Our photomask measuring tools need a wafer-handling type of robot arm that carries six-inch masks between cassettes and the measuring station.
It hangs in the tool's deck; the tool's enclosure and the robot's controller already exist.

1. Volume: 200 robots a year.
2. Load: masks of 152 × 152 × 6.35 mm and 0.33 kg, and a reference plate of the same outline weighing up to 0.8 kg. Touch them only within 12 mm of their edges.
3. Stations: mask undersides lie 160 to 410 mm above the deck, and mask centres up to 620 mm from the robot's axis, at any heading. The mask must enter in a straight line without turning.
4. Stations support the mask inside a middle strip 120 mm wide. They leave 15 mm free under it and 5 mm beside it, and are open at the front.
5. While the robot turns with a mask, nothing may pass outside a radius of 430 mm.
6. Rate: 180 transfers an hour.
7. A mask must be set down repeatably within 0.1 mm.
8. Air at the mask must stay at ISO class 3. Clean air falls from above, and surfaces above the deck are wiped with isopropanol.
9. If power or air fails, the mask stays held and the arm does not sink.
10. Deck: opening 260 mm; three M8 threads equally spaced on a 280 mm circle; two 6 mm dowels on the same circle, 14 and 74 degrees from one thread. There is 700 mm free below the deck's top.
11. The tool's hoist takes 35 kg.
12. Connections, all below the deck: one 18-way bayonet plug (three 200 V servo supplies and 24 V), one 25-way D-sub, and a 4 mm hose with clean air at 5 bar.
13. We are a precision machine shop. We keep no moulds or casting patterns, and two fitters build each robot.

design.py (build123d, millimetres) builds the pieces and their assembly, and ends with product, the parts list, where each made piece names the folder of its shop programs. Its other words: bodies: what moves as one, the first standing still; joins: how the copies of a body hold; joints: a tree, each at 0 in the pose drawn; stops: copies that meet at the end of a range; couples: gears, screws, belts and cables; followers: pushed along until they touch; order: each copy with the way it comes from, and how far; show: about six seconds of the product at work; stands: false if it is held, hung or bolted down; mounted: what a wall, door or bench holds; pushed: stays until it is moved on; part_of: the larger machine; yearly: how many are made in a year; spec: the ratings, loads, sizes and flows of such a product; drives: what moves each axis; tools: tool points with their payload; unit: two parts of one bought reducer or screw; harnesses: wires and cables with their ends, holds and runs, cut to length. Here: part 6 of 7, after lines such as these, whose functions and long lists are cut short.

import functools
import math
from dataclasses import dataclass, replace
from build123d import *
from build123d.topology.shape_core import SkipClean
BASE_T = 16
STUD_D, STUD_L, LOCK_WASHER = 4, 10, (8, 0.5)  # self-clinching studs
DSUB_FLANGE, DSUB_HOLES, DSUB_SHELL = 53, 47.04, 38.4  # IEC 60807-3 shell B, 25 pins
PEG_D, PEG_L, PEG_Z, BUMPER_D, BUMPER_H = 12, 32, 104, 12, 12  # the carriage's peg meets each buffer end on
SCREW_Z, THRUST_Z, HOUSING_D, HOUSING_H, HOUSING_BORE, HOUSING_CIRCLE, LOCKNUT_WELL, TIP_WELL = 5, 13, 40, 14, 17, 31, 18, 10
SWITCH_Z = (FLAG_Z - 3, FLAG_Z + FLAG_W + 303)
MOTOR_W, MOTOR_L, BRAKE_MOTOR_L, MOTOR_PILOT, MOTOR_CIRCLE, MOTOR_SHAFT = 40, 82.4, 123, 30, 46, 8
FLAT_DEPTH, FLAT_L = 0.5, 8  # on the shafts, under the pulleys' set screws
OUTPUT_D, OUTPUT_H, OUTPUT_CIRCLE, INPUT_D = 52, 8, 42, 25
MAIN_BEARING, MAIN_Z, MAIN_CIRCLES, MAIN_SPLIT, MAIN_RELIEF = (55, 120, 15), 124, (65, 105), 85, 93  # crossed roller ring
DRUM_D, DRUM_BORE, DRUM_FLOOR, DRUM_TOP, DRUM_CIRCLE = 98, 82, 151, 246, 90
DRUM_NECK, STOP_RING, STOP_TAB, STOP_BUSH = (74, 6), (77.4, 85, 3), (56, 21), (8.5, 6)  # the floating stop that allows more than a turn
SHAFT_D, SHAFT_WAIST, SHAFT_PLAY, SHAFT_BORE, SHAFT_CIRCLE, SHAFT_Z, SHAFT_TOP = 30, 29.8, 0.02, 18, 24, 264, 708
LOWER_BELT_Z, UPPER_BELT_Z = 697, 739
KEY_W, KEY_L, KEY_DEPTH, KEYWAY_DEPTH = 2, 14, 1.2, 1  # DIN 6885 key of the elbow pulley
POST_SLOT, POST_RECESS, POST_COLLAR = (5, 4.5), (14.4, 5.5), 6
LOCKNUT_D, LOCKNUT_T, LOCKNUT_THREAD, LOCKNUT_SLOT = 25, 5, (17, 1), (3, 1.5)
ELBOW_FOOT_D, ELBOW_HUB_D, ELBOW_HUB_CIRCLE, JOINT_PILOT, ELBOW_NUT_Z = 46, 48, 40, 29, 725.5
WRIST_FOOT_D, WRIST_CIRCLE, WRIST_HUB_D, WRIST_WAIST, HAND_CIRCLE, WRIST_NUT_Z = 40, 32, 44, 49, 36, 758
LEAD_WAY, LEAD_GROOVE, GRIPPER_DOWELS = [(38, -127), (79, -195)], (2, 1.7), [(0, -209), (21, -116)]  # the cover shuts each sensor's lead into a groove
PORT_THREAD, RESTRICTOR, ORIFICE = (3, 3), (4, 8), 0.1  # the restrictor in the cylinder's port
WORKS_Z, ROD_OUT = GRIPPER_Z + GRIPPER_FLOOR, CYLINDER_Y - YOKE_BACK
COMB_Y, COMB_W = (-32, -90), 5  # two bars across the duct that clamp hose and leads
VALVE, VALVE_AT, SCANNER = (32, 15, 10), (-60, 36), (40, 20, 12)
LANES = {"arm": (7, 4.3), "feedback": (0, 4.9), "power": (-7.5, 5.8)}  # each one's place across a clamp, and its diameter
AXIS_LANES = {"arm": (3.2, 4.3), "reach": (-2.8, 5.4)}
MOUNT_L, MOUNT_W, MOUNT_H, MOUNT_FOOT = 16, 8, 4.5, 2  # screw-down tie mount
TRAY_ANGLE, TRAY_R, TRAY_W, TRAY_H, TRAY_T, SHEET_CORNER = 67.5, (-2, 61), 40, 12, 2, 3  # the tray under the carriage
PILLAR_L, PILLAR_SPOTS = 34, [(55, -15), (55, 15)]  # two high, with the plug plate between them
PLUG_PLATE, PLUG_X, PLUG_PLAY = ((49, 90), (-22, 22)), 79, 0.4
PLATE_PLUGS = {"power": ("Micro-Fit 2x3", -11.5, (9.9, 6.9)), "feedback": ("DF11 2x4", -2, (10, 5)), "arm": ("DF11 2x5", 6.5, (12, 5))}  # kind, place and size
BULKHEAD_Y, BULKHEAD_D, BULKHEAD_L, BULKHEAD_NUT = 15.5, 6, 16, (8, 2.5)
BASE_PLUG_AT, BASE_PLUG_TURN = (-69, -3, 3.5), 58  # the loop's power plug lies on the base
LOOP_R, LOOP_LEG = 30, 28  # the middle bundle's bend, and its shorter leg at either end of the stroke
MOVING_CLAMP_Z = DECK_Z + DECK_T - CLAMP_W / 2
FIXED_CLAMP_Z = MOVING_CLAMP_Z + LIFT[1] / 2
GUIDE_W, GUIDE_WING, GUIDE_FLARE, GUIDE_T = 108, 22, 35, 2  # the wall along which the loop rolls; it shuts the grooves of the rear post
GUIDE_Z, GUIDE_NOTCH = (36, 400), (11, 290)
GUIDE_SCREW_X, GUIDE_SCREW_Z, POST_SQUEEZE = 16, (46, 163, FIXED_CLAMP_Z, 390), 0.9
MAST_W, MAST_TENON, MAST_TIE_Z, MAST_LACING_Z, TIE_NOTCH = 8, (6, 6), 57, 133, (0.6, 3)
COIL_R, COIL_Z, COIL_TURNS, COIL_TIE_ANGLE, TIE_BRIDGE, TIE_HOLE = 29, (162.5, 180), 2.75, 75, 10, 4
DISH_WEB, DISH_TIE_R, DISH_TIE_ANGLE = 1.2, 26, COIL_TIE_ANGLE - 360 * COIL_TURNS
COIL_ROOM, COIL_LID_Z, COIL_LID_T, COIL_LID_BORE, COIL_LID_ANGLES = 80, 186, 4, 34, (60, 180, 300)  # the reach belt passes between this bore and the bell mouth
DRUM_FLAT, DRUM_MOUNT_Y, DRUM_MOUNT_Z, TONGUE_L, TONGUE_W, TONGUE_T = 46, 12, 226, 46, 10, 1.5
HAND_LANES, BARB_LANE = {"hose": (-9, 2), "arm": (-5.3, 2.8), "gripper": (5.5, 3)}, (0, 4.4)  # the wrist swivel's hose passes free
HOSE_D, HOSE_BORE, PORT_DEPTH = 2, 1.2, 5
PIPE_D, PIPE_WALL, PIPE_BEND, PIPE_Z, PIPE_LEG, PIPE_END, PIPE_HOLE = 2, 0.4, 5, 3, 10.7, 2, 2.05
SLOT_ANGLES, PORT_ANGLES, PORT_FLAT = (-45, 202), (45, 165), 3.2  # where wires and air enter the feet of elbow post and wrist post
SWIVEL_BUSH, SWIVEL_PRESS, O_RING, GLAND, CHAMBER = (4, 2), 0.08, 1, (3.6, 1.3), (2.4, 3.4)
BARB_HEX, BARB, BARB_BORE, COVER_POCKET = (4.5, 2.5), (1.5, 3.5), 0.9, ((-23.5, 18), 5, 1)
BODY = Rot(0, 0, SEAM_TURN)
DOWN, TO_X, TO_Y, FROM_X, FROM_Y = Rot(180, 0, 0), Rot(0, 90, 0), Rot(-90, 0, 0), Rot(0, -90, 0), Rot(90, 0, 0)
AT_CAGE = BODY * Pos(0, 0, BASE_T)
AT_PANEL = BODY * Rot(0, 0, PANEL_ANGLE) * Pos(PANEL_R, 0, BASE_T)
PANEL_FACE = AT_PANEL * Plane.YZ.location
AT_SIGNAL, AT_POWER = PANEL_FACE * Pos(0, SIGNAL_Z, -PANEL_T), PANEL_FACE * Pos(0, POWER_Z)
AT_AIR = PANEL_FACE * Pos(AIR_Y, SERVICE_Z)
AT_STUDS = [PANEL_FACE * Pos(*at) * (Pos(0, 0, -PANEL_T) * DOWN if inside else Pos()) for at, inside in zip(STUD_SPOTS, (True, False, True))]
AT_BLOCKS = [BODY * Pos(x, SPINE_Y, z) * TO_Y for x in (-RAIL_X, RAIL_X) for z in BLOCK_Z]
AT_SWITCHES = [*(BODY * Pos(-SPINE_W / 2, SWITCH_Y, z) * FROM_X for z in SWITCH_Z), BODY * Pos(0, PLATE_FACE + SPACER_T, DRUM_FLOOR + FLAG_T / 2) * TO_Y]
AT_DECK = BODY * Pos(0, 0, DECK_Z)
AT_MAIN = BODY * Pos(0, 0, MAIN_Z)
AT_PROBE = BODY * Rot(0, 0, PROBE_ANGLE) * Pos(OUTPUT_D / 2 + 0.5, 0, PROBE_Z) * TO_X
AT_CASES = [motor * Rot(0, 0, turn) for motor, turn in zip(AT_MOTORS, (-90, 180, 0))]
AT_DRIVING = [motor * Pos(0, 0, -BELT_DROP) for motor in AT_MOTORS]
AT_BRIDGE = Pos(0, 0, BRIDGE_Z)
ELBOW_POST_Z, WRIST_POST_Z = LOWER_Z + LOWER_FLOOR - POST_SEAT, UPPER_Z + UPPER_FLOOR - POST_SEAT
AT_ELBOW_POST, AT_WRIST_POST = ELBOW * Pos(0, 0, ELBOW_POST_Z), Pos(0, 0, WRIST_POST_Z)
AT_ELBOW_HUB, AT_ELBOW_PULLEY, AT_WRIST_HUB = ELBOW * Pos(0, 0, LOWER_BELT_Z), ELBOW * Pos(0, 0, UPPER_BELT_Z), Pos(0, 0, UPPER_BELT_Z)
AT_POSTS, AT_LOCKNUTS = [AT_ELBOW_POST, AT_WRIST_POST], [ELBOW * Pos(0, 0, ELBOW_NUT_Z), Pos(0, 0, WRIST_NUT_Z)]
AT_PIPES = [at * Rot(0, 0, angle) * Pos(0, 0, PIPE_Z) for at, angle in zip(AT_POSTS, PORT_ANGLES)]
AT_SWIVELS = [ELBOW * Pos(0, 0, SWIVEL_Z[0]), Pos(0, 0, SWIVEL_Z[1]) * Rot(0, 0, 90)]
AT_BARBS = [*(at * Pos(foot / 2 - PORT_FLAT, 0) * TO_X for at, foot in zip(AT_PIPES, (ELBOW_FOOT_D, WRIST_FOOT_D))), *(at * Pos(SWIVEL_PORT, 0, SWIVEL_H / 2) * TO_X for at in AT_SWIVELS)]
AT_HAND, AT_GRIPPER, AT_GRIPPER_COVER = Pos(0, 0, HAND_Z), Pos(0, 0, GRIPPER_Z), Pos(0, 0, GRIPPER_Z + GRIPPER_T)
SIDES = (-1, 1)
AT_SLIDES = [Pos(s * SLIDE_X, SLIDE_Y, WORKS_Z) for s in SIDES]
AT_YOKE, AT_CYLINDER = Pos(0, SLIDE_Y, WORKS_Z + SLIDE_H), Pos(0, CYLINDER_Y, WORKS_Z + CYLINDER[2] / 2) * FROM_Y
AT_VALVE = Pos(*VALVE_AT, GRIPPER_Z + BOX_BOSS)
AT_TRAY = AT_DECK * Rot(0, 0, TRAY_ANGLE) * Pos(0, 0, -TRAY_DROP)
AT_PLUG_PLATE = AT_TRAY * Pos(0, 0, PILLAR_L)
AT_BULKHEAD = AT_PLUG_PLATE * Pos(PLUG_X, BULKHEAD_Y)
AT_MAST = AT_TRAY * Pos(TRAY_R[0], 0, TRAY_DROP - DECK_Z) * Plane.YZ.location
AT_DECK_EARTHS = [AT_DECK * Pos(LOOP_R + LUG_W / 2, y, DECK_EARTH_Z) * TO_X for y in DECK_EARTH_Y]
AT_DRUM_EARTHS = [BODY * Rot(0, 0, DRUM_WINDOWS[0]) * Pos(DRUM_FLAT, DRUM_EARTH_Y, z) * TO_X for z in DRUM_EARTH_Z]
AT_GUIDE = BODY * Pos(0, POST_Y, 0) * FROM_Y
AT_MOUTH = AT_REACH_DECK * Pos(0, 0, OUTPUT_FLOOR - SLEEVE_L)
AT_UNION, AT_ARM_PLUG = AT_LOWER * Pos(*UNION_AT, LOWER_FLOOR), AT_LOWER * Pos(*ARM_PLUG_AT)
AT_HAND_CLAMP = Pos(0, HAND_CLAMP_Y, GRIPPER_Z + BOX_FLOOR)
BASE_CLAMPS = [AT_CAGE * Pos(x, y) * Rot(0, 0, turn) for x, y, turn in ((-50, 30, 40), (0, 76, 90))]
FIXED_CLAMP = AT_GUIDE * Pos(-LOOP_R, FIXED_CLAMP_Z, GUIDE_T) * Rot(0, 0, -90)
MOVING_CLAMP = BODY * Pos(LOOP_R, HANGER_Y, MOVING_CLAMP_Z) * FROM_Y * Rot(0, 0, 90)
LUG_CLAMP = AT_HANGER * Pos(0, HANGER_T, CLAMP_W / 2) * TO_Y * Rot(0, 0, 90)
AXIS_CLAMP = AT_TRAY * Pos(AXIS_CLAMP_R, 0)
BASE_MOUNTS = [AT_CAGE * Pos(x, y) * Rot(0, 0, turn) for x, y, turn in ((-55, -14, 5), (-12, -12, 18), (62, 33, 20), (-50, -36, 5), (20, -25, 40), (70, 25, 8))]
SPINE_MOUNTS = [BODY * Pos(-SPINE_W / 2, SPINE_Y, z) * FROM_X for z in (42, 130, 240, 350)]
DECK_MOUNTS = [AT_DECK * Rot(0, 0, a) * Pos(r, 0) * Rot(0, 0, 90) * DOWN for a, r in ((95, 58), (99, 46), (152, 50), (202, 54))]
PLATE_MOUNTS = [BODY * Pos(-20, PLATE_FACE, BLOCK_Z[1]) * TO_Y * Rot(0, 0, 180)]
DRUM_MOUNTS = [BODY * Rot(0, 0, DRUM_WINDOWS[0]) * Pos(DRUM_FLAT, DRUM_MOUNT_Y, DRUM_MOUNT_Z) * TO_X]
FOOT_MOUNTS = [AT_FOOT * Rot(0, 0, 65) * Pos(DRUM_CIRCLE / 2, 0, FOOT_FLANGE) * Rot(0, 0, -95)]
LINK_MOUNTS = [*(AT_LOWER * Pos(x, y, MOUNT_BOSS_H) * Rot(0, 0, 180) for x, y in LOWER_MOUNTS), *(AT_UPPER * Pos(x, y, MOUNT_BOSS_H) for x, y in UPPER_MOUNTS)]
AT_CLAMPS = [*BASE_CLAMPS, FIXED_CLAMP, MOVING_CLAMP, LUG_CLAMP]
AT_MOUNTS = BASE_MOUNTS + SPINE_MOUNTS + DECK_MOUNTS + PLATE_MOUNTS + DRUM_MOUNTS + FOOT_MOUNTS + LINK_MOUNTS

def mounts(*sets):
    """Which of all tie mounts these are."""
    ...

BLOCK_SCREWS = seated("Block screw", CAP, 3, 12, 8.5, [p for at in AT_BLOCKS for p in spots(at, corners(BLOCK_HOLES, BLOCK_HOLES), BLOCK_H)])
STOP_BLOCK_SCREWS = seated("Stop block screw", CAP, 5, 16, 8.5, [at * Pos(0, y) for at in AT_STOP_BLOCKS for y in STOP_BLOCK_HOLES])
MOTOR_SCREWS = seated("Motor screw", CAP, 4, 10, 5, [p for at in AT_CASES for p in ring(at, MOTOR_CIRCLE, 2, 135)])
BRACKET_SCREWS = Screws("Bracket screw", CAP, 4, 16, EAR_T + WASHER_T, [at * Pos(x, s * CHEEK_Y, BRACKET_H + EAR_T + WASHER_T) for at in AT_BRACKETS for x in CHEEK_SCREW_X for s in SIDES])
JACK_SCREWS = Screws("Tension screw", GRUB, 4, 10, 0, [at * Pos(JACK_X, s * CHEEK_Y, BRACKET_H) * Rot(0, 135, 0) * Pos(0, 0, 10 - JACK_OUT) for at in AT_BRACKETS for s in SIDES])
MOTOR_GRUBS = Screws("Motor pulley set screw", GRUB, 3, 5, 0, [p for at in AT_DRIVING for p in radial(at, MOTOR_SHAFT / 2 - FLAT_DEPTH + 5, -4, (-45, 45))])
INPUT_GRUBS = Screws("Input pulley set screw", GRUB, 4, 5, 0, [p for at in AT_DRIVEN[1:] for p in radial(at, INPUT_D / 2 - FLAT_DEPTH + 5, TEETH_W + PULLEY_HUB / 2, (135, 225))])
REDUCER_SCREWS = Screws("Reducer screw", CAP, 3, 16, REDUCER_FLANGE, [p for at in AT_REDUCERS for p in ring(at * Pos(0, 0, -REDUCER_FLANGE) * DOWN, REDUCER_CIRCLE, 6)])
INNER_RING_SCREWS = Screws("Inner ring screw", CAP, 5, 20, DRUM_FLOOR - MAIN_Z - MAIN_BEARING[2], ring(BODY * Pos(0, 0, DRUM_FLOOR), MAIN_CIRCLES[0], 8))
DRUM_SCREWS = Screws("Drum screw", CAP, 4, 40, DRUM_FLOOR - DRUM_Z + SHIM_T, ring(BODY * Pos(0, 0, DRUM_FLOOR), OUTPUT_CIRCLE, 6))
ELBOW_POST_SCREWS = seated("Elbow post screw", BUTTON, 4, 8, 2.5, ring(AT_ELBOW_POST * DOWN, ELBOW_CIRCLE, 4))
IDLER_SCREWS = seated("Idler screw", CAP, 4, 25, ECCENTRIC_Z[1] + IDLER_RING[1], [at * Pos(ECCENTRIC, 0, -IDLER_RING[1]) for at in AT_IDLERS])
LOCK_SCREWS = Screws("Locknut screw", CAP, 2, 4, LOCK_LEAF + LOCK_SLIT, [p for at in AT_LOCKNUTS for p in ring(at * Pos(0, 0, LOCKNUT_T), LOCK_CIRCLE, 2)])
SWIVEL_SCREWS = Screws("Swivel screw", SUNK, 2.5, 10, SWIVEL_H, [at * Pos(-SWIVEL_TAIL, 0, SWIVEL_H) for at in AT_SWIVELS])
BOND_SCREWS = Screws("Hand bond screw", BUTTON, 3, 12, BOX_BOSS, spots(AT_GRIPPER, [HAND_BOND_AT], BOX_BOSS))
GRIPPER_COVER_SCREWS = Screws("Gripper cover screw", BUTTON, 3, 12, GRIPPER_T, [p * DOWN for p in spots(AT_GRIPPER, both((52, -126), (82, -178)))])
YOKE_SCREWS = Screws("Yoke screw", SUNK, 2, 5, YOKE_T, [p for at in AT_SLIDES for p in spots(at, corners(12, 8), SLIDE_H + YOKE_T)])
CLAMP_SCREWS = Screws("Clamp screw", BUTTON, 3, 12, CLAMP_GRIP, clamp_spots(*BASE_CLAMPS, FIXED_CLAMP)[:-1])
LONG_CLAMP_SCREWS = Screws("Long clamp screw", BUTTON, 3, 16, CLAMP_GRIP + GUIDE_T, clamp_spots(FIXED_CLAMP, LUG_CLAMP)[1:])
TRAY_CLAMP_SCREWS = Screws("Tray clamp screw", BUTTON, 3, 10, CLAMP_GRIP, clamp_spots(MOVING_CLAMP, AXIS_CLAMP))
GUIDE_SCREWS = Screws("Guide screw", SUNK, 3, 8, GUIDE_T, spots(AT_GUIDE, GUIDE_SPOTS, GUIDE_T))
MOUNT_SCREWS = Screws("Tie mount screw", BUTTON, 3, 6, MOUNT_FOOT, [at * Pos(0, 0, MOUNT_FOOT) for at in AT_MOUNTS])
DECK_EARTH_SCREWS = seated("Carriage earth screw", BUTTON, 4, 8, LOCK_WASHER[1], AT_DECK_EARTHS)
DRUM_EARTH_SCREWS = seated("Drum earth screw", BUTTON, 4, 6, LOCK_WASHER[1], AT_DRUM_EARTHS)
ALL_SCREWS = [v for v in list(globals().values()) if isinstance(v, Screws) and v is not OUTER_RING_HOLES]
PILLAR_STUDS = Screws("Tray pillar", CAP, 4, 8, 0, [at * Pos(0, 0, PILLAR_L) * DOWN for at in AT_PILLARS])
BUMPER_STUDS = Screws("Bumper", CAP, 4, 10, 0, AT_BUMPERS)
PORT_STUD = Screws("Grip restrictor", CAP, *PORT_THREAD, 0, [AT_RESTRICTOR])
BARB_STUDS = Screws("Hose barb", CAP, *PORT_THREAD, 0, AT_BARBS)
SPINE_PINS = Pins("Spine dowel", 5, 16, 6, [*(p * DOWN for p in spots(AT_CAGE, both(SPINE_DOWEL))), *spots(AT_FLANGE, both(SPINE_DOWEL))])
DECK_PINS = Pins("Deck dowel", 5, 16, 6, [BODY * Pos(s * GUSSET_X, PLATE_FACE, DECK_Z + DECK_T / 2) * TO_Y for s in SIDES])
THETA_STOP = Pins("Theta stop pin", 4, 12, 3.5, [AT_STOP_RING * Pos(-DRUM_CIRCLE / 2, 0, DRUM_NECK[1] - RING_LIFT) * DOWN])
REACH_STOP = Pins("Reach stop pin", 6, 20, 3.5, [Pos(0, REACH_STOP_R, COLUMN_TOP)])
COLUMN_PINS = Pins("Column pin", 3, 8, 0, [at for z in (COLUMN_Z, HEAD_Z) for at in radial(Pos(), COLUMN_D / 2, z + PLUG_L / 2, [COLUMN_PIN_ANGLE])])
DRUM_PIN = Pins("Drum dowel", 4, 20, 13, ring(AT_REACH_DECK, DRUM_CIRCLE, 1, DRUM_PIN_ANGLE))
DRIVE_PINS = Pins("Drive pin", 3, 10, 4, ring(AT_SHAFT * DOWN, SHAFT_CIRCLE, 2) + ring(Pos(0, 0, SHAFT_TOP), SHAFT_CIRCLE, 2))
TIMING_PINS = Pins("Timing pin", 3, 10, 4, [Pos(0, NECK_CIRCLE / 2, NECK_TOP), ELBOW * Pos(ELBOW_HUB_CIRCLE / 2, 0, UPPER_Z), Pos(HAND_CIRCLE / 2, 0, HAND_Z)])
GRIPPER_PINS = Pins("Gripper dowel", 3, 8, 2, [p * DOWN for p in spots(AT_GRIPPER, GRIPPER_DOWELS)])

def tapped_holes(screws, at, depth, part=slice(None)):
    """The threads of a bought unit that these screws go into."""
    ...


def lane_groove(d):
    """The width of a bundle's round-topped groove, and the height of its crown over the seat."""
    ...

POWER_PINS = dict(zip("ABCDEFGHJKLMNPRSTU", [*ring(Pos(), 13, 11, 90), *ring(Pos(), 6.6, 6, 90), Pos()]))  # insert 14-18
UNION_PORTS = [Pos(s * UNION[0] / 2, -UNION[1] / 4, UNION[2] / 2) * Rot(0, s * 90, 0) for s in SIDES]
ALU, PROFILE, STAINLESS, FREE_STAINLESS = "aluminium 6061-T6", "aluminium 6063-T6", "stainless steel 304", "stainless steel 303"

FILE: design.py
MADE = [
    (ALU, "chrome", ["Mounting flange", "Column head", "Shoulder hub", "Lower link", "Lower lid", "Upper link", "Upper lid", "Belt cover", "Wrist plate"]),
    (ALU, "aluminium", ["Base plate", "Thrust housing", "Stop block", "Motor bracket", "Lift pulley", "Input pulley", "Carriage plate", "Carriage deck", "Carriage gusset", "Switch spacer", "Theta drum", "Reach deck", "Column foot",
                        "Shoulder pulley", "Drive bridge", "Elbow hub", "Elbow pulley", "Wrist hub", "Gripper base", "Gripper cover", "Pusher yoke", "Harness duct", "Sensor box", "Box lid", "Harness sleeve",
                        "Theta sleeve", "Shoulder spacer", "Elbow spacer", "Wrist spacer", "Idler roller", "Swivel head"]),
    (PROFILE, "aluminium", ["Spine", "Rear post"]),
    (STAINLESS, "stainless steel", ["Front cover", "Rear cover", "Seal retainer", "Connector panel", "Lift flag", "Theta flag", "Stop ring", "Cable tray", "Loop hanger", "Inner shaft", "Drum shim", "Bridge shim", "Wrist flange",
                                    "Plug plate", "Elbow pipe", "Wrist pipe"]),
    ("aluminium 5052-H32", "aluminium", ["Loop guide"]),
    (STAINLESS, "polished stainless steel", ["Column"]),
    (FREE_STAINLESS, "stainless steel", ["Shaft coupling", "Elbow post", "Wrist post", "Arm locknut", "Idler eccentric", "Left prong", "Right prong"]),
    ("UHMW-PE", "white plastic", ["Column seal"]),
    ("acetal (POM)", "white plastic", ["Cable clamp", "Axis clamp", "Hand clamp", "Bell mouth", "Bridge bush", "Post bush", "Elbow bush", "Coil dish", "Coil lid", "Stop ring bush"]),
    ("acetal (POM)", "black plastic", ["Sensor cap"]),
    ("rubber EPDM", "black rubber", ["Clamp liner", "Hand liner"]),
    ("PEEK ESD", "#e4dcc6 plastic", ["Left tip", "Right tip", "Left pad", "Right pad", "Pusher"]),
    ("FR4", "green plastic", ["Interface board", "Hand board"]),
]
UP, BELOW = [0, 0, 1], [0, 0, -1]


def thread(male, d, pitch, z0, z1, x=0):
    return {"male": male, "d": d, "pitch": pitch, "from": [x, 0, z0], "to": [x, 0, z1]}


def unit(name, grams, finish="steel", material="steel", threads=()):
    return {"bought": name, "grams": grams, "finish": finish, "material": material, **({"threads": list(threads)} if threads else {})}


def point(at, *local):
    return [round(v, 3) for v in (at * Pos(*local)).position]


def way(at, *local):
    return [round(v, 6) for v in (at * Pos(*local or UP)).position - at.position]


def every(name, count, k=0):
    """The k-th set of `count` copies of a piece."""
    return [f"{name}-{k * count + i + 1}" for i in range(count)]


def all_of(*sets):
    return [copy for screws in sets for copy in every(screws.name, len(screws.places))]


def put(*copies, way=UP, travel=60):
    return {"put": list(copies), "from": way, "travel": travel}


def screw_in(screws, part=slice(None)):
    """A step for each direction that these screws or pins come from."""
    ways = {}
    for copy, place in list(zip(all_of(screws), screws.places))[part]:
        ways.setdefault(tuple(way(place)), []).append(copy)
    return [put(*copies, way=list(out), travel=screws.length + 4) for out, copies in ways.items()]


CLAMPS = dict(zip(("base1", "base2", "fixed", "moving", "lug", "tray"), [*every("Cable clamp", len(AT_CLAMPS)), "Axis clamp-1"]))
LINERS = dict(zip(CLAMPS, every("Clamp liner", len(CLAMPS))))


def mounts_on(*sets):
    return [*every("Tie mount", len(AT_MOUNTS))[mounts(*sets)], *all_of(MOUNT_SCREWS)[mounts(*sets)]]


def mount_steps(places):
    return [put(*mounts_on(places)[:len(places)], way=way(places[0]), travel=12), *screw_in(MOUNT_SCREWS, mounts(places))]


def clamp_steps():
    """The loop guide, each clamp and its screws come in sideways between carriage and rear post."""
    short, long, thin = all_of(CLAMP_SCREWS), all_of(LONG_CLAMP_SCREWS), all_of(TRAY_CLAMP_SCREWS)
    left, right, past_wing = [way(BODY, -200, 0, 0)], [way(BODY, 200, 0, 0)], [[0, 0, 30], way(BODY, 200, -60, 0)]

    def sideways(copies, at, lift, side):
        return {"put": copies, "path": [way(at, 0, 0, lift), *side]}

    def clamp(name, at, screws, side, lift=19):
        return [sideways([LINERS[name]], at, 15, side), sideways([CLAMPS[name]], at, 15, side), sideways(screws, at, lift, side)]

    return [*clamp("base1", BASE_CLAMPS[0], short[:2], left), *clamp("base2", BASE_CLAMPS[1], short[2:4], left),
            put(LINERS["tray"], travel=10), put(CLAMPS["tray"], travel=10), *screw_in(TRAY_CLAMP_SCREWS, slice(2, 4)),
            {"group": "Guide", "steps": [put("Loop guide-1"), put("Clinch nut-1", way=INWARD)]},
            {"put": ["@Guide"], "path": [[0, 0, 130], way(AT_GUIDE, 0, 0, 3), *left]}, sideways(all_of(GUIDE_SCREWS), AT_GUIDE, 23, right),
            *clamp("fixed", FIXED_CLAMP, [short[-1], long[0]], left, 23), *clamp("lug", LUG_CLAMP, long[1:], past_wing), *clamp("moving", MOVING_CLAMP, thin[:2], right)]


def rings(name, k=1):
    return f"{name} inner-{k}", f"{name} outer-{k}"


def lay(belt):
    return {"put": [belt], "in_place": "wound"}


def motor_steps(k, axis):
    """The bracket, the motor with its pulley through it, and the belt."""
    pair = slice(2 * k, 2 * k + 2)
    return [put(f"Motor bracket-{k + 1}", way=BELOW if k else UP, travel=60 if k else 600),
            put(*every("Bracket washer", 4, k), way=UP if k else BELOW, travel=10), *screw_in(BRACKET_SCREWS, slice(4 * k, 4 * k + 4)),
            {"group": f"{axis} motor", "steps": [put(f"{axis} motor case-1", f"{axis} motor shaft-1"), put(f"Motor pulley-{k + 1}", way=BELOW), *screw_in(MOTOR_GRUBS, pair)]},
            put(f"@{axis} motor", travel=120 if k else 600), *screw_in(MOTOR_SCREWS, pair), lay(f"{axis} belt-1"), *screw_in(JACK_SCREWS, pair)]


def reducer_steps(k, sleeve):
    return [put(*(f"Reducer {part}-{k + 1}" for part in ("case", "output", "input")), way=BELOW), *screw_in(REDUCER_SCREWS, slice(6 * k, 6 * k + 6)), put(sleeve, travel=80),
            put(f"Input pulley-{k + 1}", way=BELOW), *screw_in(INPUT_GRUBS, slice(2 * k, 2 * k + 2))]


def hub_group(joint, *steps):
    return {"group": joint, "steps": [put(f"{joint} hub-1"), put(*rings(f"{joint} bearing"), way=BELOW), put(f"{joint} spacer-1"), put(*rings(f"{joint} bearing", 2)), *steps]}


def idler_axle(k):
    return [f"Idler {part}-{k + 1}" for part in ("ring", "inner", "eccentric", "screw")]


def idler_steps(k):
    return [{"group": f"Idler {k + 1}", "steps": [put(f"Idler roller-{k + 1}"), put(*rings("Idler", k + 1), way=BELOW)]},
            put(f"Idler ring-{k + 1}"), put(f"@Idler {k + 1}"), put(f"Idler eccentric-{k + 1}"), *screw_in(IDLER_SCREWS, slice(k, k + 1))]


def post_steps(k, joint):
    """The pipe goes up the post off centre, and its leg then slides into the gallery."""
    aside = way(AT_PIPES[k], POST_RECESS[0] / 2 - PIPE_LEG - 0.2, 0, 0)
    return [put(f"{joint} post-1"), put(f"Post bush-{k + 1}", way=BELOW), {"put": [f"{joint} pipe-1"], "path": [aside, [0, 0, -80]]}, *screw_in(BARB_STUDS, slice(k, k + 1))]


def locknut_steps(k):
    return [put(f"Arm locknut-{k + 1}"), *screw_in(LOCK_SCREWS, slice(2 * k, 2 * k + 2))]


def swivel(k):
    return [*(f"Swivel {part}-{k + 1}" for part in ("head", "seal", "bush", "screw")), f"Hose barb-{k + 3}"]


def swivel_steps(k):
    return [{"group": f"Swivel {k + 1}", "steps": [*(put(copy, way=BELOW) for copy in swivel(k)[:3]), *screw_in(BARB_STUDS, slice(k + 2, k + 3))]},
            put(f"@Swivel {k + 1}"), *screw_in(SWIVEL_SCREWS, slice(k, k + 1))]


def earth_washers(k):
    """Under the earth screws of the carriage (0) or of the drum (1)."""
    return [f"Earth washer-{len(AT_STUDS) + 2 * k + n}" for n in (1, 2)]


def lug_steps(k, screws):
    return [put(*earth_washers(k), way=way(screws.places[0]), travel=10), *screw_in(screws)]


def earth_steps(k):
    return [put(f"Earth stud-{k + 1}", way=way(AT_STUDS[k] * DOWN)), *(put(f"Earth {part}-{k + 1}", way=way(AT_STUDS[k])) for part in ("washer", "nut"))]


def stop_steps(k):
    return [{"group": f"Lift stop {k + 1}", "steps": [put(f"Stop block-{k + 1}"), *screw_in(BUMPER_STUDS, slice(k, k + 1))]},
            put(f"@Lift stop {k + 1}", way=INWARD), *screw_in(STOP_BLOCK_SCREWS, slice(3 * k, 3 * k + 3))]


def hinge(name, on, moves, at, span=None):
    return {"name": name, "type": "hinge", "on": on, "moves": moves, "at": point(at), "axis": UP, **({"range": list(span)} if span else {})}


SERVO = "AC servo motor 40 mm 200 V 100 W 0.32 N m with batteryless multi-turn absolute encoder"
BRAKE_SERVO = SERVO + " and 24 V spring brake"
REDUCER = "strain wave reducer size 17, 50:1, hollow shaft"
BALL_SCREW = "ball screw 12 x 10, ends machined, flanged nut with wipers and oil reservoir"
LIFT_GUIDE, GRIP_GUIDE = "miniature linear guide size 15, 480 long, two long blocks with wipers and oil reservoirs", "miniature linear guide size 7, 40 long"
MAIN, THRUST, IDLER = "crossed roller bearing 55 x 120 x 15 with mounting holes", "angular contact ball bearing 708, 8 x 22 x 7", "double row ball bearing 3900, 10 x 22 x 10"
SHOULDER_BEARING, JOINT_BEARING = (f"thin angular contact ball bearing {size}, flush ground, conductive grease" for size in ("71809, 45 x 58 x 7", "71803, 17 x 26 x 5"))
AIR_CYLINDER = "air cylinder bore 8 stroke 4, spring extended, with two position switches"
pieces = {name: {"folder": name.lower().replace(" ", "_"), "material": material, "finish": finish} for material, finish, names in MADE for name in names}
pieces["Elbow post"]["threads"] = [thread(True, *LOCKNUT_THREAD, ELBOW_NUT_Z - ELBOW_POST_Z, UPPER_BELT_Z - POST_COLLAR - ELBOW_POST_Z)]
pieces["Wrist post"]["threads"] = [thread(True, *LOCKNUT_THREAD, WRIST_NUT_Z - WRIST_POST_Z, WRIST_NUT_Z + LOCKNUT_T - WRIST_POST_Z)]
pieces["Arm locknut"]["threads"] = [thread(False, *LOCKNUT_THREAD, 0, LOCKNUT_T)]
pieces |= {s.name: {"bought": f"{s.standard} M{s.d}x{s.length}", "finish": "stainless steel"} for s in ALL_SCREWS}
pieces |= {pins.name: {"bought": f"ISO2338 {pins.d}x{pins.length}"} for pins in (SPINE_PINS, DECK_PINS, DRUM_PIN, COLUMN_PINS, DRIVE_PINS, TIMING_PINS, GRIPPER_PINS)}
pieces |= {pins.name: unit(f"hardened dowel pin ISO 8734, {pins.d} x {pins.length}", grams) for pins, grams in ((THETA_STOP, 1.2), (REACH_STOP, 4.4))}
for dark in (ELBOW_POST_SCREWS, GRIPPER_COVER_SCREWS):
    pieces[dark.name]["finish"] = "blackened steel"
pieces |= {
    "Standoff": {"bought": "STANDOFF M3x8"},
    "Bracket washer": {"bought": "ISO7089 M4", "finish": "stainless steel"},
    "Clinch nut": {"bought": "CLINCH M3"},
    "Signal socket": unit("D-sub 25 pin connector, straight, for boards", 12, threads=[thread(False, 3, 0.5, 0, -6.5, s * DSUB_HOLES / 2) for s in SIDES]),
    "Power socket": unit("circular bayonet panel connector MS3112E14-18P, 18 solder cups, 600 V 7.5 A", 16, "aluminium", "aluminium"),
    "Tie mount": unit("screw-down cable tie mount 16 x 8", 0.4, "white plastic", "PA6"),
    "Tray pillar": unit(f"hexagon spacer M4 x {PILLAR_L}, male and female", 11, threads=[thread(False, 4, 0.7, 0, 10), thread(True, 4, 0.7, PILLAR_L, PILLAR_L + PILLAR_STUDS.length)]),
    "Jack post": unit("D-sub jack post M3", 1, threads=[thread(True, 3, 0.5, 0, -6)]),
    "Air union": unit("bulkhead push-in union 4 to 2 mm, M8 x 0.75", 6, material="brass", threads=[thread(True, 8, 0.75, 0, -12)]),
    "Hose union": unit("straight push-in union 2 mm with mounting hole", 1.5, "grey plastic", "PBT"),
    "Air union nut": unit("panel nut M8 x 0.75", 1, material="brass", threads=[thread(False, 8, 0.75, 0, 3)]),
    "Bulkhead union": unit("bulkhead push-in union 2 mm, M6 x 0.75", 3, material="brass", threads=[thread(True, BULKHEAD_D, 0.75, TRAY_T, -BULKHEAD_L / 2)]),
    "Bulkhead nut": unit("panel nut M6 x 0.75", 0.6, material="brass", threads=[thread(False, BULKHEAD_D, 0.75, 0, BULKHEAD_NUT[1])]),
    "Hose barb": unit("barb fitting M3 with gasket, for 2 mm hose", 0.5, material="brass", threads=[thread(True, 3, 0.5, 0, -BARB_STUDS.length)]),
    "Swivel bush": unit("dry-running polymer plain bush 2 x 4 x 2", 0.03, "white plastic", "acetal (POM)"),
    "Swivel seal": {"bought": f"ORING {PIPE_D}x{O_RING}", "material": "rubber FKM", "finish": "black rubber"},
    "Earth stud": {"bought": f"STUD M{STUD_D}x{STUD_L}", "finish": "stainless steel"},
    "Earth washer": unit("serrated lock washer DIN 6798 A 4.3", 0.2, "stainless steel"),
    "Earth nut": {"bought": "ISO4032 M4", "finish": "stainless steel"},
    "Lift rail": unit(LIFT_GUIDE, 510),
    "Lift block": unit(LIFT_GUIDE, 92, threads=tapped_holes(BLOCK_SCREWS, AT_BLOCKS[0], 4.5, slice(4))),
    "Bumper": unit("polyurethane buffer 12 x 12, 90 Shore A, on a steel plate with stud M4 x 10", 4, "black rubber", "rubber PU", [thread(True, 4, 0.7, 0, -BUMPER_STUDS.length)]),
    "Optical switch": unit("slotted optical switch 24 V 15 mA with lead", 3, "black plastic", "PBT"),
    "Ball screw": unit(BALL_SCREW, 460, threads=[thread(True, 8, 1, 0, THRUST_Z - SCREW_Z)]),
    "Ball nut": unit(BALL_SCREW, 160),
    "Thrust bearing inner": unit(THRUST, 4),
    "Thrust bearing outer": unit(THRUST, 8),
    "Screw locknut": unit("precision locknut M8 x 1", 5, threads=[thread(False, 8, 1, 0, 6.5)]),
    "Top bearing inner": {"bought": "BEARING 686"},
    "Top bearing outer": {"bought": "BEARING 686"},
    "Lift motor case": unit(BRAKE_SERVO, 710, "black paint", "aluminium"),
    "Lift motor shaft": unit(BRAKE_SERVO, 28),
    "Theta motor case": unit(SERVO, 510, "black paint", "aluminium"),
    "Theta motor shaft": unit(SERVO, 28),
    "Reach motor case": unit(SERVO, 510, "black paint", "aluminium"),
    "Reach motor shaft": unit(SERVO, 28),
    "Motor pulley": unit("timing pulley HTD 3M, 24 teeth, bore 8, flanged", 13, "aluminium", "aluminium", tapped_holes(MOTOR_GRUBS, AT_DRIVING[0], MOTOR_GRUBS.length - FLAT_DEPTH, slice(2))),
    "Lift belt": unit("timing belt HTD 237-3M-9", 5, "black rubber", "rubber PU"),
    "Theta belt": unit("timing belt HTD 270-3M-9", 6, "black rubber", "rubber PU"),
    "Reach belt": unit("timing belt HTD 237-3M-9", 5, "black rubber", "rubber PU"),
    "Lower belt": unit("timing belt 16 AT3/600, polyurethane with steel cords", 22, "black rubber", "rubber PU"),
    "Upper belt": unit("timing belt 16 AT3/525, polyurethane with steel cords", 19, "black rubber", "rubber PU"),
    "Stop peg": {"bought": f"ISO2338 {PEG_D}x{PEG_L}"},
    "Stop bush": unit(f"steel spacer 5.3 x {STOP_BUSH[0]} x {STOP_BUSH[1]}", 1),
    "Reducer case": unit(REDUCER, 520),
    "Reducer output": unit(REDUCER, 160, threads=tapped_holes(DRUM_SCREWS, AT_DECK, OUTPUT_H)),
    "Reducer input": unit(REDUCER, 100),
    "Main bearing inner": unit(MAIN, 370, threads=tapped_holes(INNER_RING_SCREWS, AT_MAIN, MAIN_BEARING[2])),
    "Main bearing outer": unit(MAIN, 630),
    "Reach home switch": unit("inductive proximity switch, plain barrel 4 mm, 24 V 10 mA, M5 connector", 2),
    "Shoulder bearing inner": unit(SHOULDER_BEARING, 15),
    "Shoulder bearing outer": unit(SHOULDER_BEARING, 25),
    **{f"{joint} bearing {part}": unit(JOINT_BEARING, grams) for joint in ("Elbow", "Wrist") for part, grams in (("inner", 3), ("outer", 5))},
    "Elbow key": unit(f"parallel key DIN 6885 A, {KEY_W} x {KEY_W} x {KEY_L}", 0.4),
    "Idler ring": unit("steel spacer ring 10.1 x 13 x 1", 0.4),
    "Idler inner": unit(IDLER, 5),
    "Idler outer": unit(IDLER, 12),
    "Mask sensor": unit("flat convergent reflective sensor for glass, 1 to 8 mm, 24 V 15 mA with lead", 3, "black plastic", "PBT"),
    "Grip rail": unit(GRIP_GUIDE, 9),
    "Grip block": unit(GRIP_GUIDE, 10, threads=tapped_holes(YOKE_SCREWS, AT_SLIDES[0], 2.6, slice(4))),
    "Grip cylinder": unit(AIR_CYLINDER, 20, "aluminium", "aluminium", tapped_holes(PORT_STUD, AT_CYLINDER, PORT_STUD.length + 1)),
    "Grip restrictor": unit(f"orifice restrictor {ORIFICE} mm with screen, M3 to 2 mm hose", 0.8, material="brass", threads=[thread(True, 3, 0.5, 0, -PORT_STUD.length)]),
    "Grip piston": unit(AIR_CYLINDER, 4, threads=[thread(True, 3, 0.5, ROD_OUT, ROD_OUT + 5)]),
    "Grip valve": unit("solenoid valve 3/2, 10 mm, 24 V 0.5 W, push-in 2 mm", 12, "grey plastic", "PBT"),
    "Slot scanner": unit("reflective laser mapping sensor class 1, 24 V 40 mA with lead", 20, "black plastic", "PBT"),
}

INWARD, OUTWARD, PANEL_OUT, PANEL_IN = way(BODY, 0, 1, 0), way(BODY, 0, -1, 0), way(PANEL_FACE), way(PANEL_FACE * DOWN)


def squeezed(d):
    """The height of a clamped bundle's middle over the seat."""
    return lane_groove(d)[1] - d / 2


def gripped(copy, at, across, d):
    return {"by": copy, "at": point(at, 0, across, squeezed(d)), "along": way(at, 1, 0, 0)}


def trunk_holds(lane):
    """One groove of each clamp; in the rear post's groove the loop guide presses the bundle."""
    across, d = LANES[lane]
    return {**{f"{lane} {name}": gripped(copy, at, across, d) for (name, copy), at in zip(CLAMPS.items(), AT_CLAMPS)},
            **{f"{lane} post{n + 1}": {"by": "Rear post-1", "at": point(AT_GUIDE, -across, z, -POST_SQUEEZE * d / 2), "along": UP} for n, z in enumerate(GUIDE_SCREW_Z[:3])}}


def axis_holds(lane):
    across, d = AXIS_LANES[lane]
    return {"tray": gripped(CLAMPS["tray"], AXIS_CLAMP, across, d), "riser": {"tie": "Cable tray-1", "at": point(AT_MAST, across, MAST_TIE_Z, d / 2), "along": UP}}


def bow(start, to, z, side):
    """Points on the half circle, above (side 1) or below (-1) the height z, that joins two upright holds."""
    a, b = (Vector(hold["at"][:2]) for hold in (start, to))
    return [point(Pos(a + (b - a) * (1 - math.cos(t)) / 2), 0, 0, z + side * (b - a).length / 2 * math.sin(t)) for t in map(math.radians, range(0, 181, 45))]


def trunk(lane, base, over, hanger):
    """From the base up the rear post and over, down the loop that rolls with the lift, over the hanger, and down to its clamp on the carriage."""
    across, holds = LANES[lane][0], trunk_holds(lane)
    spring, fixed, moving = MOVING_CLAMP_Z - LOOP_LEG + across / 4, holds[f"{lane} fixed"], holds[f"{lane} moving"]
    loop = round(FIXED_CLAMP_Z + MOVING_CLAMP_Z - 2 * spring + math.pi * (LOOP_R - across))
    foot, crest = point(AT_GUIDE, -across, BASE_T + 7, 3), point(AT_GUIDE, -LOOP_R / 2, GUIDE_NOTCH[1] + LOOP_R - across, GUIDE_T + 2)
    out, leg = point(AT_GUIDE, -across, GUIDE_NOTCH[1] + (LOOP_R - across) / 2, 3), [*fixed["at"][:2], (FIXED_CLAMP_Z + spring) / 2]
    via = ["base1", base, "base2", 56.5, foot, "post1", 117, "post2", 117, "post3", over, out, crest, "fixed", loop, leg, *bow(fixed, moving, spring, -1), "moving", hanger, "lug"]
    return {"via": [f"{lane} {v}" if isinstance(v, str) else v for v in via], "cover": "braid"}


def tied(at, d, across=0, **more):
    return {"tie": mounts_on([at])[0], "at": point(at, MOUNT_L / 2, across, MOUNT_H + d / 2), "along": way(at, 1, 0, 0), **more}


def on_lift_motor(x, z, d):
    return {"tie": "Lift motor case-1", "at": point(AT_CASES[0], x, (MOTOR_W + d) / 2, z), "along": UP}


def boxed(lane):
    across, d = HAND_LANES[lane]
    return {"by": "Hand clamp-1", "at": point(AT_HAND_CLAMP, across, 0, squeezed(d)), "along": [0, 1, 0]}


def combed(lane):
    across, d = HAND_LANES[lane]
    return {"box": boxed(lane), **{f"duct{k + 1}": {"by": "Harness duct-1", "at": point(AT_GRIPPER, across, y, squeezed(d)), "along": [0, 1, 0]} for k, y in enumerate(COMB_Y)}}


def in_groove(side, share):
    """A point along the groove of a mask sensor's lead."""
    (x0, y0), (x1, y1) = LEAD_WAY
    return point(AT_GRIPPER_COVER, side * (x0 + share * (x1 - x0)), y0 + share * (y1 - y0), -LEAD_GROOVE[1] / 2)


def shut_in(side):
    return {"by": "Gripper base-1", "at": in_groove(side, 0.85), "along": list((Vector(in_groove(side, 1)) - Vector(in_groove(side, 0))).normalized())}


def taped(copy, x, y, z, along=(0, 1, 0)):
    return {"by": "tape", "on": copy, "at": [x, y, z], "along": list(along)}


def end(copy, by, at, **more):
    """A wire end that leaves along the z of its place; its row is the x."""
    return {"on": copy, "by": by, "at": point(at), "out": way(at), "row": way(at, 1, 0, 0), **more}


def motor_plug(k, axis, outlet):
    """Outlet 0 is the socket of winding and brake, 1 the encoder's."""
    kind = "JST PH 5" if outlet else "Micro-Fit 2x3" if k else "Micro-Fit 2x4"
    return end(f"{axis} motor case-1", kind, AT_CASES[k] * Pos(7, MOTOR_W / 2 + 5, (MOTOR_L if k else BRAKE_MOTOR_L) - (29.5, 11.5)[outlet]) * TO_Y, after=BODY_WIRED)


def plug(board, ref, **more):
    return {"board": f"{board} board-1", "ref": ref, **more}


def parting(lane, side, mate, **more):
    """One half of a plug pair in the plug plate: the loop's above (side 1), the axis's below (-1)."""
    kind, y, _ = PLATE_PLUGS[lane]
    return end("Plug plate-1", kind, AT_PLUG_PLATE * Pos(PLUG_X, y, TRAY_T / 2) * Rot(90 - 90 * side, 0, 0), mates=mate, **more)


def bulkhead(side, **more):
    return end("Bulkhead union-1", "fitting", AT_BULKHEAD * Rot(90 - 90 * side, 0, 0) * Pos(0, 0, BULKHEAD_L / 2), **more)


def on_barb(k, **more):
    return end(f"Hose barb-{k + 1}", "fitting", AT_BARBS[k] * Pos(0, 0, BARB_HEX[1]), **more)


def lug(copy, seat, angle, **more):
    """A ring terminal whose wire leaves at this angle from its seat's x."""
    return end(copy, "ring M4", seat * Rot(0, 0, angle) * TO_X * Rot(0, 0, 180), **more)


def around(angle, r, z):
    return point(BODY * Rot(0, 0, angle), r, 0, z)


def coil():
    """Points from the tie on the dish round the drum's chamber, rising to the tie in its wall."""
    (low, high), count = COIL_Z, round(12 * COIL_TURNS)
    return [around(DISH_TIE_ANGLE + 30 * k, COIL_R, low + (high - low) * k / count) for k in range(1, count - 2)]


def in_post(k):
    """Points along the slot in a post's foot, and up beside its air pipe."""
    return [point(AT_POSTS[k] * Rot(0, 0, SLOT_ANGLES[k]), *at) for at in ((20, 0, 2.6), (8, 0, 2.4), (1, SIDES[k] * 3, 14))]


def tied_round(copy, angle, r, z):
    return {"tie": copy, "at": around(angle, r, z), "along": way(BODY * Rot(0, 0, angle), 0, 1, 0), "after": COIL_WIRED}


def wires(start, first_pin, to, cores, size="AWG28 PTFE flex", to_pins=range(1, 11)):
    """Cores (net, colour, amps) from pins in a row at one end to those of the other."""
    pins = first_pin if isinstance(first_pin, str) else range(first_pin, first_pin + len(cores))
    return [[net, f"{start}.{pin}", f"{to}.{far}", f"{size} {colour}", amps] for pin, far, (net, colour, amps) in zip(pins, to_pins, cores)]


def phases(axis, start, pins, to, to_pins=(1, 2, 3, 5)):
    """A motor's screened cable; the screen is earthed at the motor's case and at the amplifier."""
    cores = [(f"{axis}_U", "red", 0.8), (f"{axis}_V", "white", 0.8), (f"{axis}_W", "black", 0.8), ("CHASSIS", "screen", 0)]
    return {"kind": "3x0.14 screened PTFE robot cable 600 V", "d": 2.6, "from": start, "to": to,
            "cores": [[net, str(pin), str(far), colour, amps] for pin, far, (net, colour, amps) in zip(pins, to_pins, cores)]}


def earth(start, to, mm2=0.75):
    return ["PE", start, to, f"{mm2} mm2 PTFE flex green-yellow"]


def sensor(*signals, amps=0.02):
    return [("+24V", "brown", amps), ("GND", "blue", amps), *((net, colour, 0.02) for net, colour in zip(signals, ("black", "white", "grey", "yellow", "violet", "orange")))]

def data_pair(axis, start, pins, to, to_pins=(3, 4, 5)):
    cores = [(f"{axis}_SD_P", "green", 0.02), (f"{axis}_SD_N", "white", 0.02), ("CHASSIS", "screen", 0)]
    return {"kind": "2x0.05 screened PTFE twisted pair, robot grade", "d": 1.8, "from": start, "to": to,
            "cores": [[net, str(pin), str(far), colour, amps] for pin, far, (net, colour, amps) in zip(pins, to_pins, cores)]}


def hose(start, to):
    return {"kind": f"PU hose {HOSE_D}x{HOSE_BORE}", "d": HOSE_D, "from": start, "to": to}


MOTOR_WIRE, ENCODER_SUPPLY = "AWG26 PTFE flex 600 V", [("+5V", "red", 0.08), ("GND", "black", 0.08)]
HAND_CORES = [*sensor("SCAN", "VALVE", "GRIP_SHUT", "GRIP_OPEN", "MASK_RIGHT", "MASK_LEFT", amps=0.12), ("CHASSIS", "green", 0)]
COIL_D, ARM_D, COIL_START = AXIS_LANES["reach"][1], 3.7, [(-150, 3.5, -8), (-140, 6, 5), (-110, 16, 12), (-55, 24, 12)]
BASE_PLUG = AT_CAGE * Pos(*BASE_PLUG_AT) * Rot(0, 0, BASE_PLUG_TURN)
COIL_WIRED, BODY_WIRED, LOWER_WIRED, UPPER_WIRED, HAND_WIRED = "Coil dish-1", "Rear post-1", "Bridge screw-1", "Swivel screw-1", "Scanner screw-1"
SWITCH_OUTLET = Pos(-3, -5, 7) * FROM_X
harnesses = [
    {"name": "Power inlet", "after": BODY_WIRED,
     "ends": {"socket": end("Power socket-1", "solder", AT_POWER * Pos(0, 0, -8) * DOWN, pins={pin: point(AT_POWER * at, 0, 0, -8) for pin, at in POWER_PINS.items()}, fitted_in_place=True),
              "earth": lug("Earth stud-1", AT_STUDS[0], 90), "bond": lug("Earth stud-3", AT_STUDS[2], 0), "lift": motor_plug(0, "Lift", 0),
              "loop": end("Base plate-1", "Micro-Fit 2x5", BASE_PLUG * FROM_X * Rot(0, 0, 90), mates="Power loop.inlet")},
     "holds": {**{f"floor{k + 1}": tied(at, 3.6) for k, at in enumerate(BASE_MOUNTS[:3])}, "motor": on_lift_motor(-3, 35, 3.6)},
     "runs": [["socket", 42, "loop"], ["bond", 50, "loop"], ["socket", 60, point(AT_PANEL, -22, 20, 12), "earth"], ["socket", 62, "floor1", 43.2, "floor2", 87.5, "floor3", 82, "motor", 80, "lift"]],
     "wires": [earth("socket.U", "earth.1"), earth("bond.1", "loop.9"), earth("socket.E", "lift.4", 0.5), earth("socket.K", "loop.4", 0.5),
               *wires("socket", "ST", "lift", [("BRAKE_24V", "yellow", 0.3), ("BRAKE_0V", "blue", 0.3)], MOTOR_WIRE, (6, 7))],
     "cables": [phases("LIFT", "socket", "ABCD", "lift"), phases("THETA", "socket", "FGHJ", "loop"), phases("REACH", "socket", "LMNP", "loop", (6, 7, 8, 10))]},
    {"name": "Power loop", "after": BODY_WIRED,
     "ends": {"inlet": end("Base plate-1", "Micro-Fit 2x5", BASE_PLUG * TO_X * Rot(0, 0, 90), mates="Power inlet.loop"), "theta": motor_plug(1, "Theta", 0), "coil": parting("power", 1, "Coil.power"),
              **{f"earth{k + 1}": lug(copy, at, 0) for k, (copy, at) in enumerate(zip(all_of(DECK_EARTH_SCREWS), AT_DECK_EARTHS))}},
     "holds": {**trunk_holds("power"), "deck": tied(DECK_MOUNTS[0], 3.5)},
     "runs": [["inlet", 29, "power base1"], trunk("power", 79, 130, 68), ["power lug", 34, "coil"], ["power lug", 100, around(64, 66, 90), around(76, 58, 97), "deck", 80, around(112, 76, 104), "theta"],
              ["power lug", 50, point(BODY, 46, 62, 95), "earth1"], ["earth2", 32, "coil"]],
     "wires": [earth("inlet.9", "earth1.1"), earth("earth2.1", "coil.4"), earth("inlet.4", "theta.4", 0.5)],
     "cables": [phases("THETA", "inlet", (1, 2, 3, 5), "theta"), phases("REACH", "inlet", (6, 7, 8, 10), "coil")]},
    {"name": "Feedback loop", "after": BODY_WIRED,
     "ends": {"board": plug("Interface", "J4"), "encoder": motor_plug(1, "Theta", 1), "coil": parting("feedback", 1, "Coil.feedback"),
              "home": end("Optical switch-3", "lead", AT_SWITCHES[2] * Pos(-3, 0, 2) * FROM_X * Rot(0, 0, 90), pitch=0.9)},
     "holds": {**trunk_holds("feedback"), **{f"deck{k + 1}": tied(at, 1.7 if k else 3) for k, at in enumerate(DECK_MOUNTS[1:])}, "plate": tied(PLATE_MOUNTS[0], 1.7)},
     "runs": [["board", 110, "feedback base1"], trunk("feedback", 73, 100, 68), ["feedback lug", 38, "coil"],
              ["feedback lug", 95, around(68, 64, 84), around(74, 46, 96), "deck1", 95, around(120, 66, 100), around(116, 82, 128), "encoder"],
              {"via": ["deck1", 47, "deck2", 47, around(182, 52, 102), "deck3", 93, around(228, 72, 108), point(BODY, -50, -66, 140), "plate", 26, "home"], "cover": "twisted"}],
     "wires": [*wires("board", 1, "encoder", ENCODER_SUPPLY), *wires("board", 5, "home", sensor("THETA_HOME")),
               *wires("board", 8, "coil", ENCODER_SUPPLY), *wires("board", 12, "coil", sensor("REACH_HOME"), to_pins=(6, 7, 8))],
     "cables": [data_pair("THETA", "board", (3, 4, 15), "encoder"), data_pair("REACH", "board", (10, 11, 16), "coil")]},
    {"name": "Coil", "after": "@Carriage",
     "ends": {"power": parting("power", -1, "Power loop.coil", fitted_in_place=True), "feedback": parting("feedback", -1, "Feedback loop.coil", fitted_in_place=True),
              "reach": motor_plug(2, "Reach", 0), "encoder": motor_plug(2, "Reach", 1), "home": end("Reach home switch-1", "M5 4", AT_PROBE * Pos(0, 0, 25), exit=way(AT_PROBE, 0, -1, 0), after=BODY_WIRED),
              **{f"earth{k + 1}": lug(copy, at, 180 * k, after=COIL_WIRED) for k, (copy, at) in enumerate(zip(all_of(DRUM_EARTH_SCREWS), AT_DRUM_EARTHS))}},
     "holds": {**axis_holds("reach"), "mast": taped("Cable tray-1", *point(AT_MAST, AXIS_LANES["reach"][0], MAST_LACING_Z, COIL_D / 2), UP),
               "dish": tied_round("Coil dish-1", DISH_TIE_ANGLE, DISH_TIE_R, COIL_Z[0]), "coil": tied_round("Theta drum-1", COIL_TIE_ANGLE, (COIL_ROOM - COIL_D) / 2, COIL_Z[1]),
               "drum": tied(DRUM_MOUNTS[0], COIL_D, after=COIL_WIRED), "foot": tied(FOOT_MOUNTS[0], 4.4, after=BODY_WIRED)},
     "runs": [["power", 65, "tray"], ["feedback", 70, "tray"],
              {"via": ["tray", 36.5, "riser", MAST_LACING_Z - MAST_TIE_Z, "mast", 80, *(around(DISH_TIE_ANGLE + a, r, DRUM_FLOOR + z) for a, r, z in COIL_START), "dish", 505, *coil(),
                       "coil", 80, around(100, 40, 180), around(122, 49, 186), around(133, 54, 200), "drum"], "cover": "braid"},
              ["drum", 112, around(116, 47, 272), "foot", 95, "reach"], ["foot", 63, "encoder"], {"via": ["drum", 80, around(145, 60, 250), "home"], "cover": "twisted"},
              ["earth1", 50, around(122, 55, 192), "drum"], ["drum", 46, around(123, 54, 243), "earth2"]],
     "wires": [earth("power.4", "earth2.1"), earth("earth1.1", "reach.4", 0.5), *wires("feedback", 1, "encoder", ENCODER_SUPPLY),
               *wires("feedback", 6, "home", sensor("REACH_HOME"), to_pins=(1, 3, 4))],  # IEC 60947-5-2
     "cables": [phases("REACH", "power", (1, 2, 3, 5), "reach"), data_pair("REACH", "feedback", (3, 4, 5), "encoder")]},
    {"name": "Lift encoder", "after": BODY_WIRED,
     "ends": {"board": plug("Interface", "J2"), "lift": motor_plug(0, "Lift", 1)},
     "holds": {**{f"floor{k + 1}": tied(at, 2.5) for k, at in enumerate(BASE_MOUNTS[3:])}, "motor": on_lift_motor(5, 50, 2.5)},
     "runs": [["board", 75, "floor1", 71, "floor2", 75, point(BODY, 50, 15, 20), "floor3", 100, "motor", 75, "lift"]],
     "wires": wires("board", 1, "lift", ENCODER_SUPPLY), "cables": [data_pair("LIFT", "board", (3, 4, 5), "lift")]},
    {"name": "Lift switches", "after": BODY_WIRED,
     "ends": {"board": plug("Interface", "J3"), **{name: end(f"Optical switch-{k + 1}", "lead", AT_SWITCHES[k] * SWITCH_OUTLET, pitch=0.9) for k, name in enumerate(("low", "high"))}},
     "holds": {f"spine{k + 1}": tied(at, 1.7 if k else 2.3) for k, at in enumerate(SPINE_MOUNTS)},
     "runs": [["board", 110, point(BODY, -66, -62, 40), point(BODY, -60, -92, 28), "spine1", 27, "low"],
              {"via": ["spine1", 88.5, point(BODY, -59.5, -105, SWITCH_Z[0]), "spine2", 110.2, "spine3", 110.2, "spine4", 41, "high"], "cover": "twisted"}],
     "wires": [*wires("board", 1, "low", sensor("LIFT_LOW")), *wires("board", 4, "high", sensor("LIFT_HIGH"))]},
    {"name": "Hand loop", "after": BODY_WIRED,
     "ends": {"board": plug("Interface", "J5"), "inlet": end("Air union-1", "fitting", AT_AIR * Pos(0, 0, -16) * DOWN), "column": parting("arm", 1, "Column.loop"), "bulkhead": bulkhead(1)},
     "holds": trunk_holds("arm"),
     "runs": [["board", 90, "arm base1"], ["inlet", 75, "arm base1"], trunk("arm", 67, 79, 68), ["arm lug", 38, "column"], ["arm lug", 36, "bulkhead"]],
     "wires": wires("board", 1, "column", HAND_CORES), "cables": [hose("inlet", "bulkhead")]},
    {"name": "Column", "after": LOWER_WIRED,
     "ends": {"loop": parting("arm", -1, "Hand loop.column", fitted_in_place=True), "bulkhead": bulkhead(-1),
              "arm": end("Lower link-1", "DF11 2x5", AT_ARM_PLUG * TO_X * Rot(0, 0, 90), mates="Arm.column"), "union": end("Hose union-1", "fitting", AT_UNION * UNION_PORTS[1])},
     "holds": {**axis_holds("arm"), "bridge": {"tie": "Drive bridge-1", "at": point(AT_BRIDGE, -TONGUE_L, 0, TONGUE_T + ARM_D / 2), "along": [1, 0, 0]}},
     "runs": [["loop", 70, "tray"], ["bulkhead", 70, "tray"], {"via": ["tray", 38, "riser"], "cover": "braid"},
              ["riser", 706, *(point(AT_TRAY, 2.5, 4, z) for z in (50, 75, 100)), point(AT_MOUTH), [3, 0, SHAFT_TOP - 4], [-10, 0, 719.5], "bridge", 60, [-70, -6, 712], "arm"],
              ["bridge", 60, [-64, -8, 711], "union"]],
     "wires": wires("loop", 1, "arm", HAND_CORES), "cables": [hose("bulkhead", "union")]},
    {"name": "Arm", "after": LOWER_WIRED,  # loose fine-stranded wires, which bear the twist in the posts; its two hoses each stay in one link
     "ends": {"column": end("Lower link-1", "DF11 2x5", AT_ARM_PLUG * FROM_X * Rot(0, 0, 90), mates="Column.arm"), "union": end("Hose union-1", "fitting", AT_UNION * UNION_PORTS[0]),
              "elbow post": on_barb(0), "elbow head": on_barb(2, after=UPPER_WIRED), "wrist post": on_barb(1, after="Elbow hub screw-1"), "hand": plug("Hand", "J1", after=HAND_WIRED, fitted_in_place=True),
              "bond": end("Hand bond screw-1", "ring M3", BOND_SCREWS.places[0] * Rot(0, 0, -50) * TO_X * Rot(0, 0, 180), after=HAND_WIRED)},
     "holds": {"lower": tied(LINK_MOUNTS[0], ARM_D), "upper1": tied(LINK_MOUNTS[1], ARM_D, after=UPPER_WIRED), "upper2": tied(LINK_MOUNTS[2], ARM_D, after=UPPER_WIRED),
               "box": {**boxed("arm"), "after": HAND_WIRED}},
     "runs": [["column", 39, "lower"], ["union", 38, "lower"], ["lower", 70, point(AT_ELBOW_POST, 36, 16, 3), "elbow post"], ["elbow head", 50, "upper1"],
              ["upper2", 120, point(AT_WRIST_POST, -85, 0, 3), point(AT_WRIST_POST, -50, 8, 3), "wrist post"],
              ["lower", 200, point(AT_ELBOW_POST, 34, -22, 3), *in_post(0), point(AT_SWIVELS[0], 0, -4, -6), point(AT_SWIVELS[0], 5, -12, 1.5), point(AT_ELBOW_PULLEY, 25, -19, 13), "upper1", 26.2, "upper2", 190,
               point(AT_WRIST_POST, -90, -4, 3), point(AT_WRIST_POST, -62, -2, 3), point(AT_WRIST_POST, -36, -9, 3), *in_post(1), point(AT_SWIVELS[1], -1, 3, -13), point(AT_SWIVELS[1], 4, 5.3, 0), "box"],
              ["box", 60, [10, 24, 781], [28, 32, 784], "hand"], ["box", 31, [-13, 23, 780], "bond"]],
     "wires": [*wires("column", 1, "hand", HAND_CORES[:-1]), *wires("column", len(HAND_CORES), "bond", HAND_CORES[-1:])], "cables": [hose("union", "elbow post"), hose("elbow head", "wrist post")]},
    {"name": "Valve air", "after": all_of(SWIVEL_SCREWS)[-1],
     "ends": {"wrist head": on_barb(3), "valve": end("Grip valve-1", "fitting", AT_VALVE * Pos(4, -VALVE[1] / 2, 5) * FROM_Y, after=HAND_WIRED)},
     "runs": [["wrist head", 80, [-12, 25, 783], [-30, 22, 787], [-48, 17, 787], "valve"]], "cables": [hose("wrist head", "valve")]},
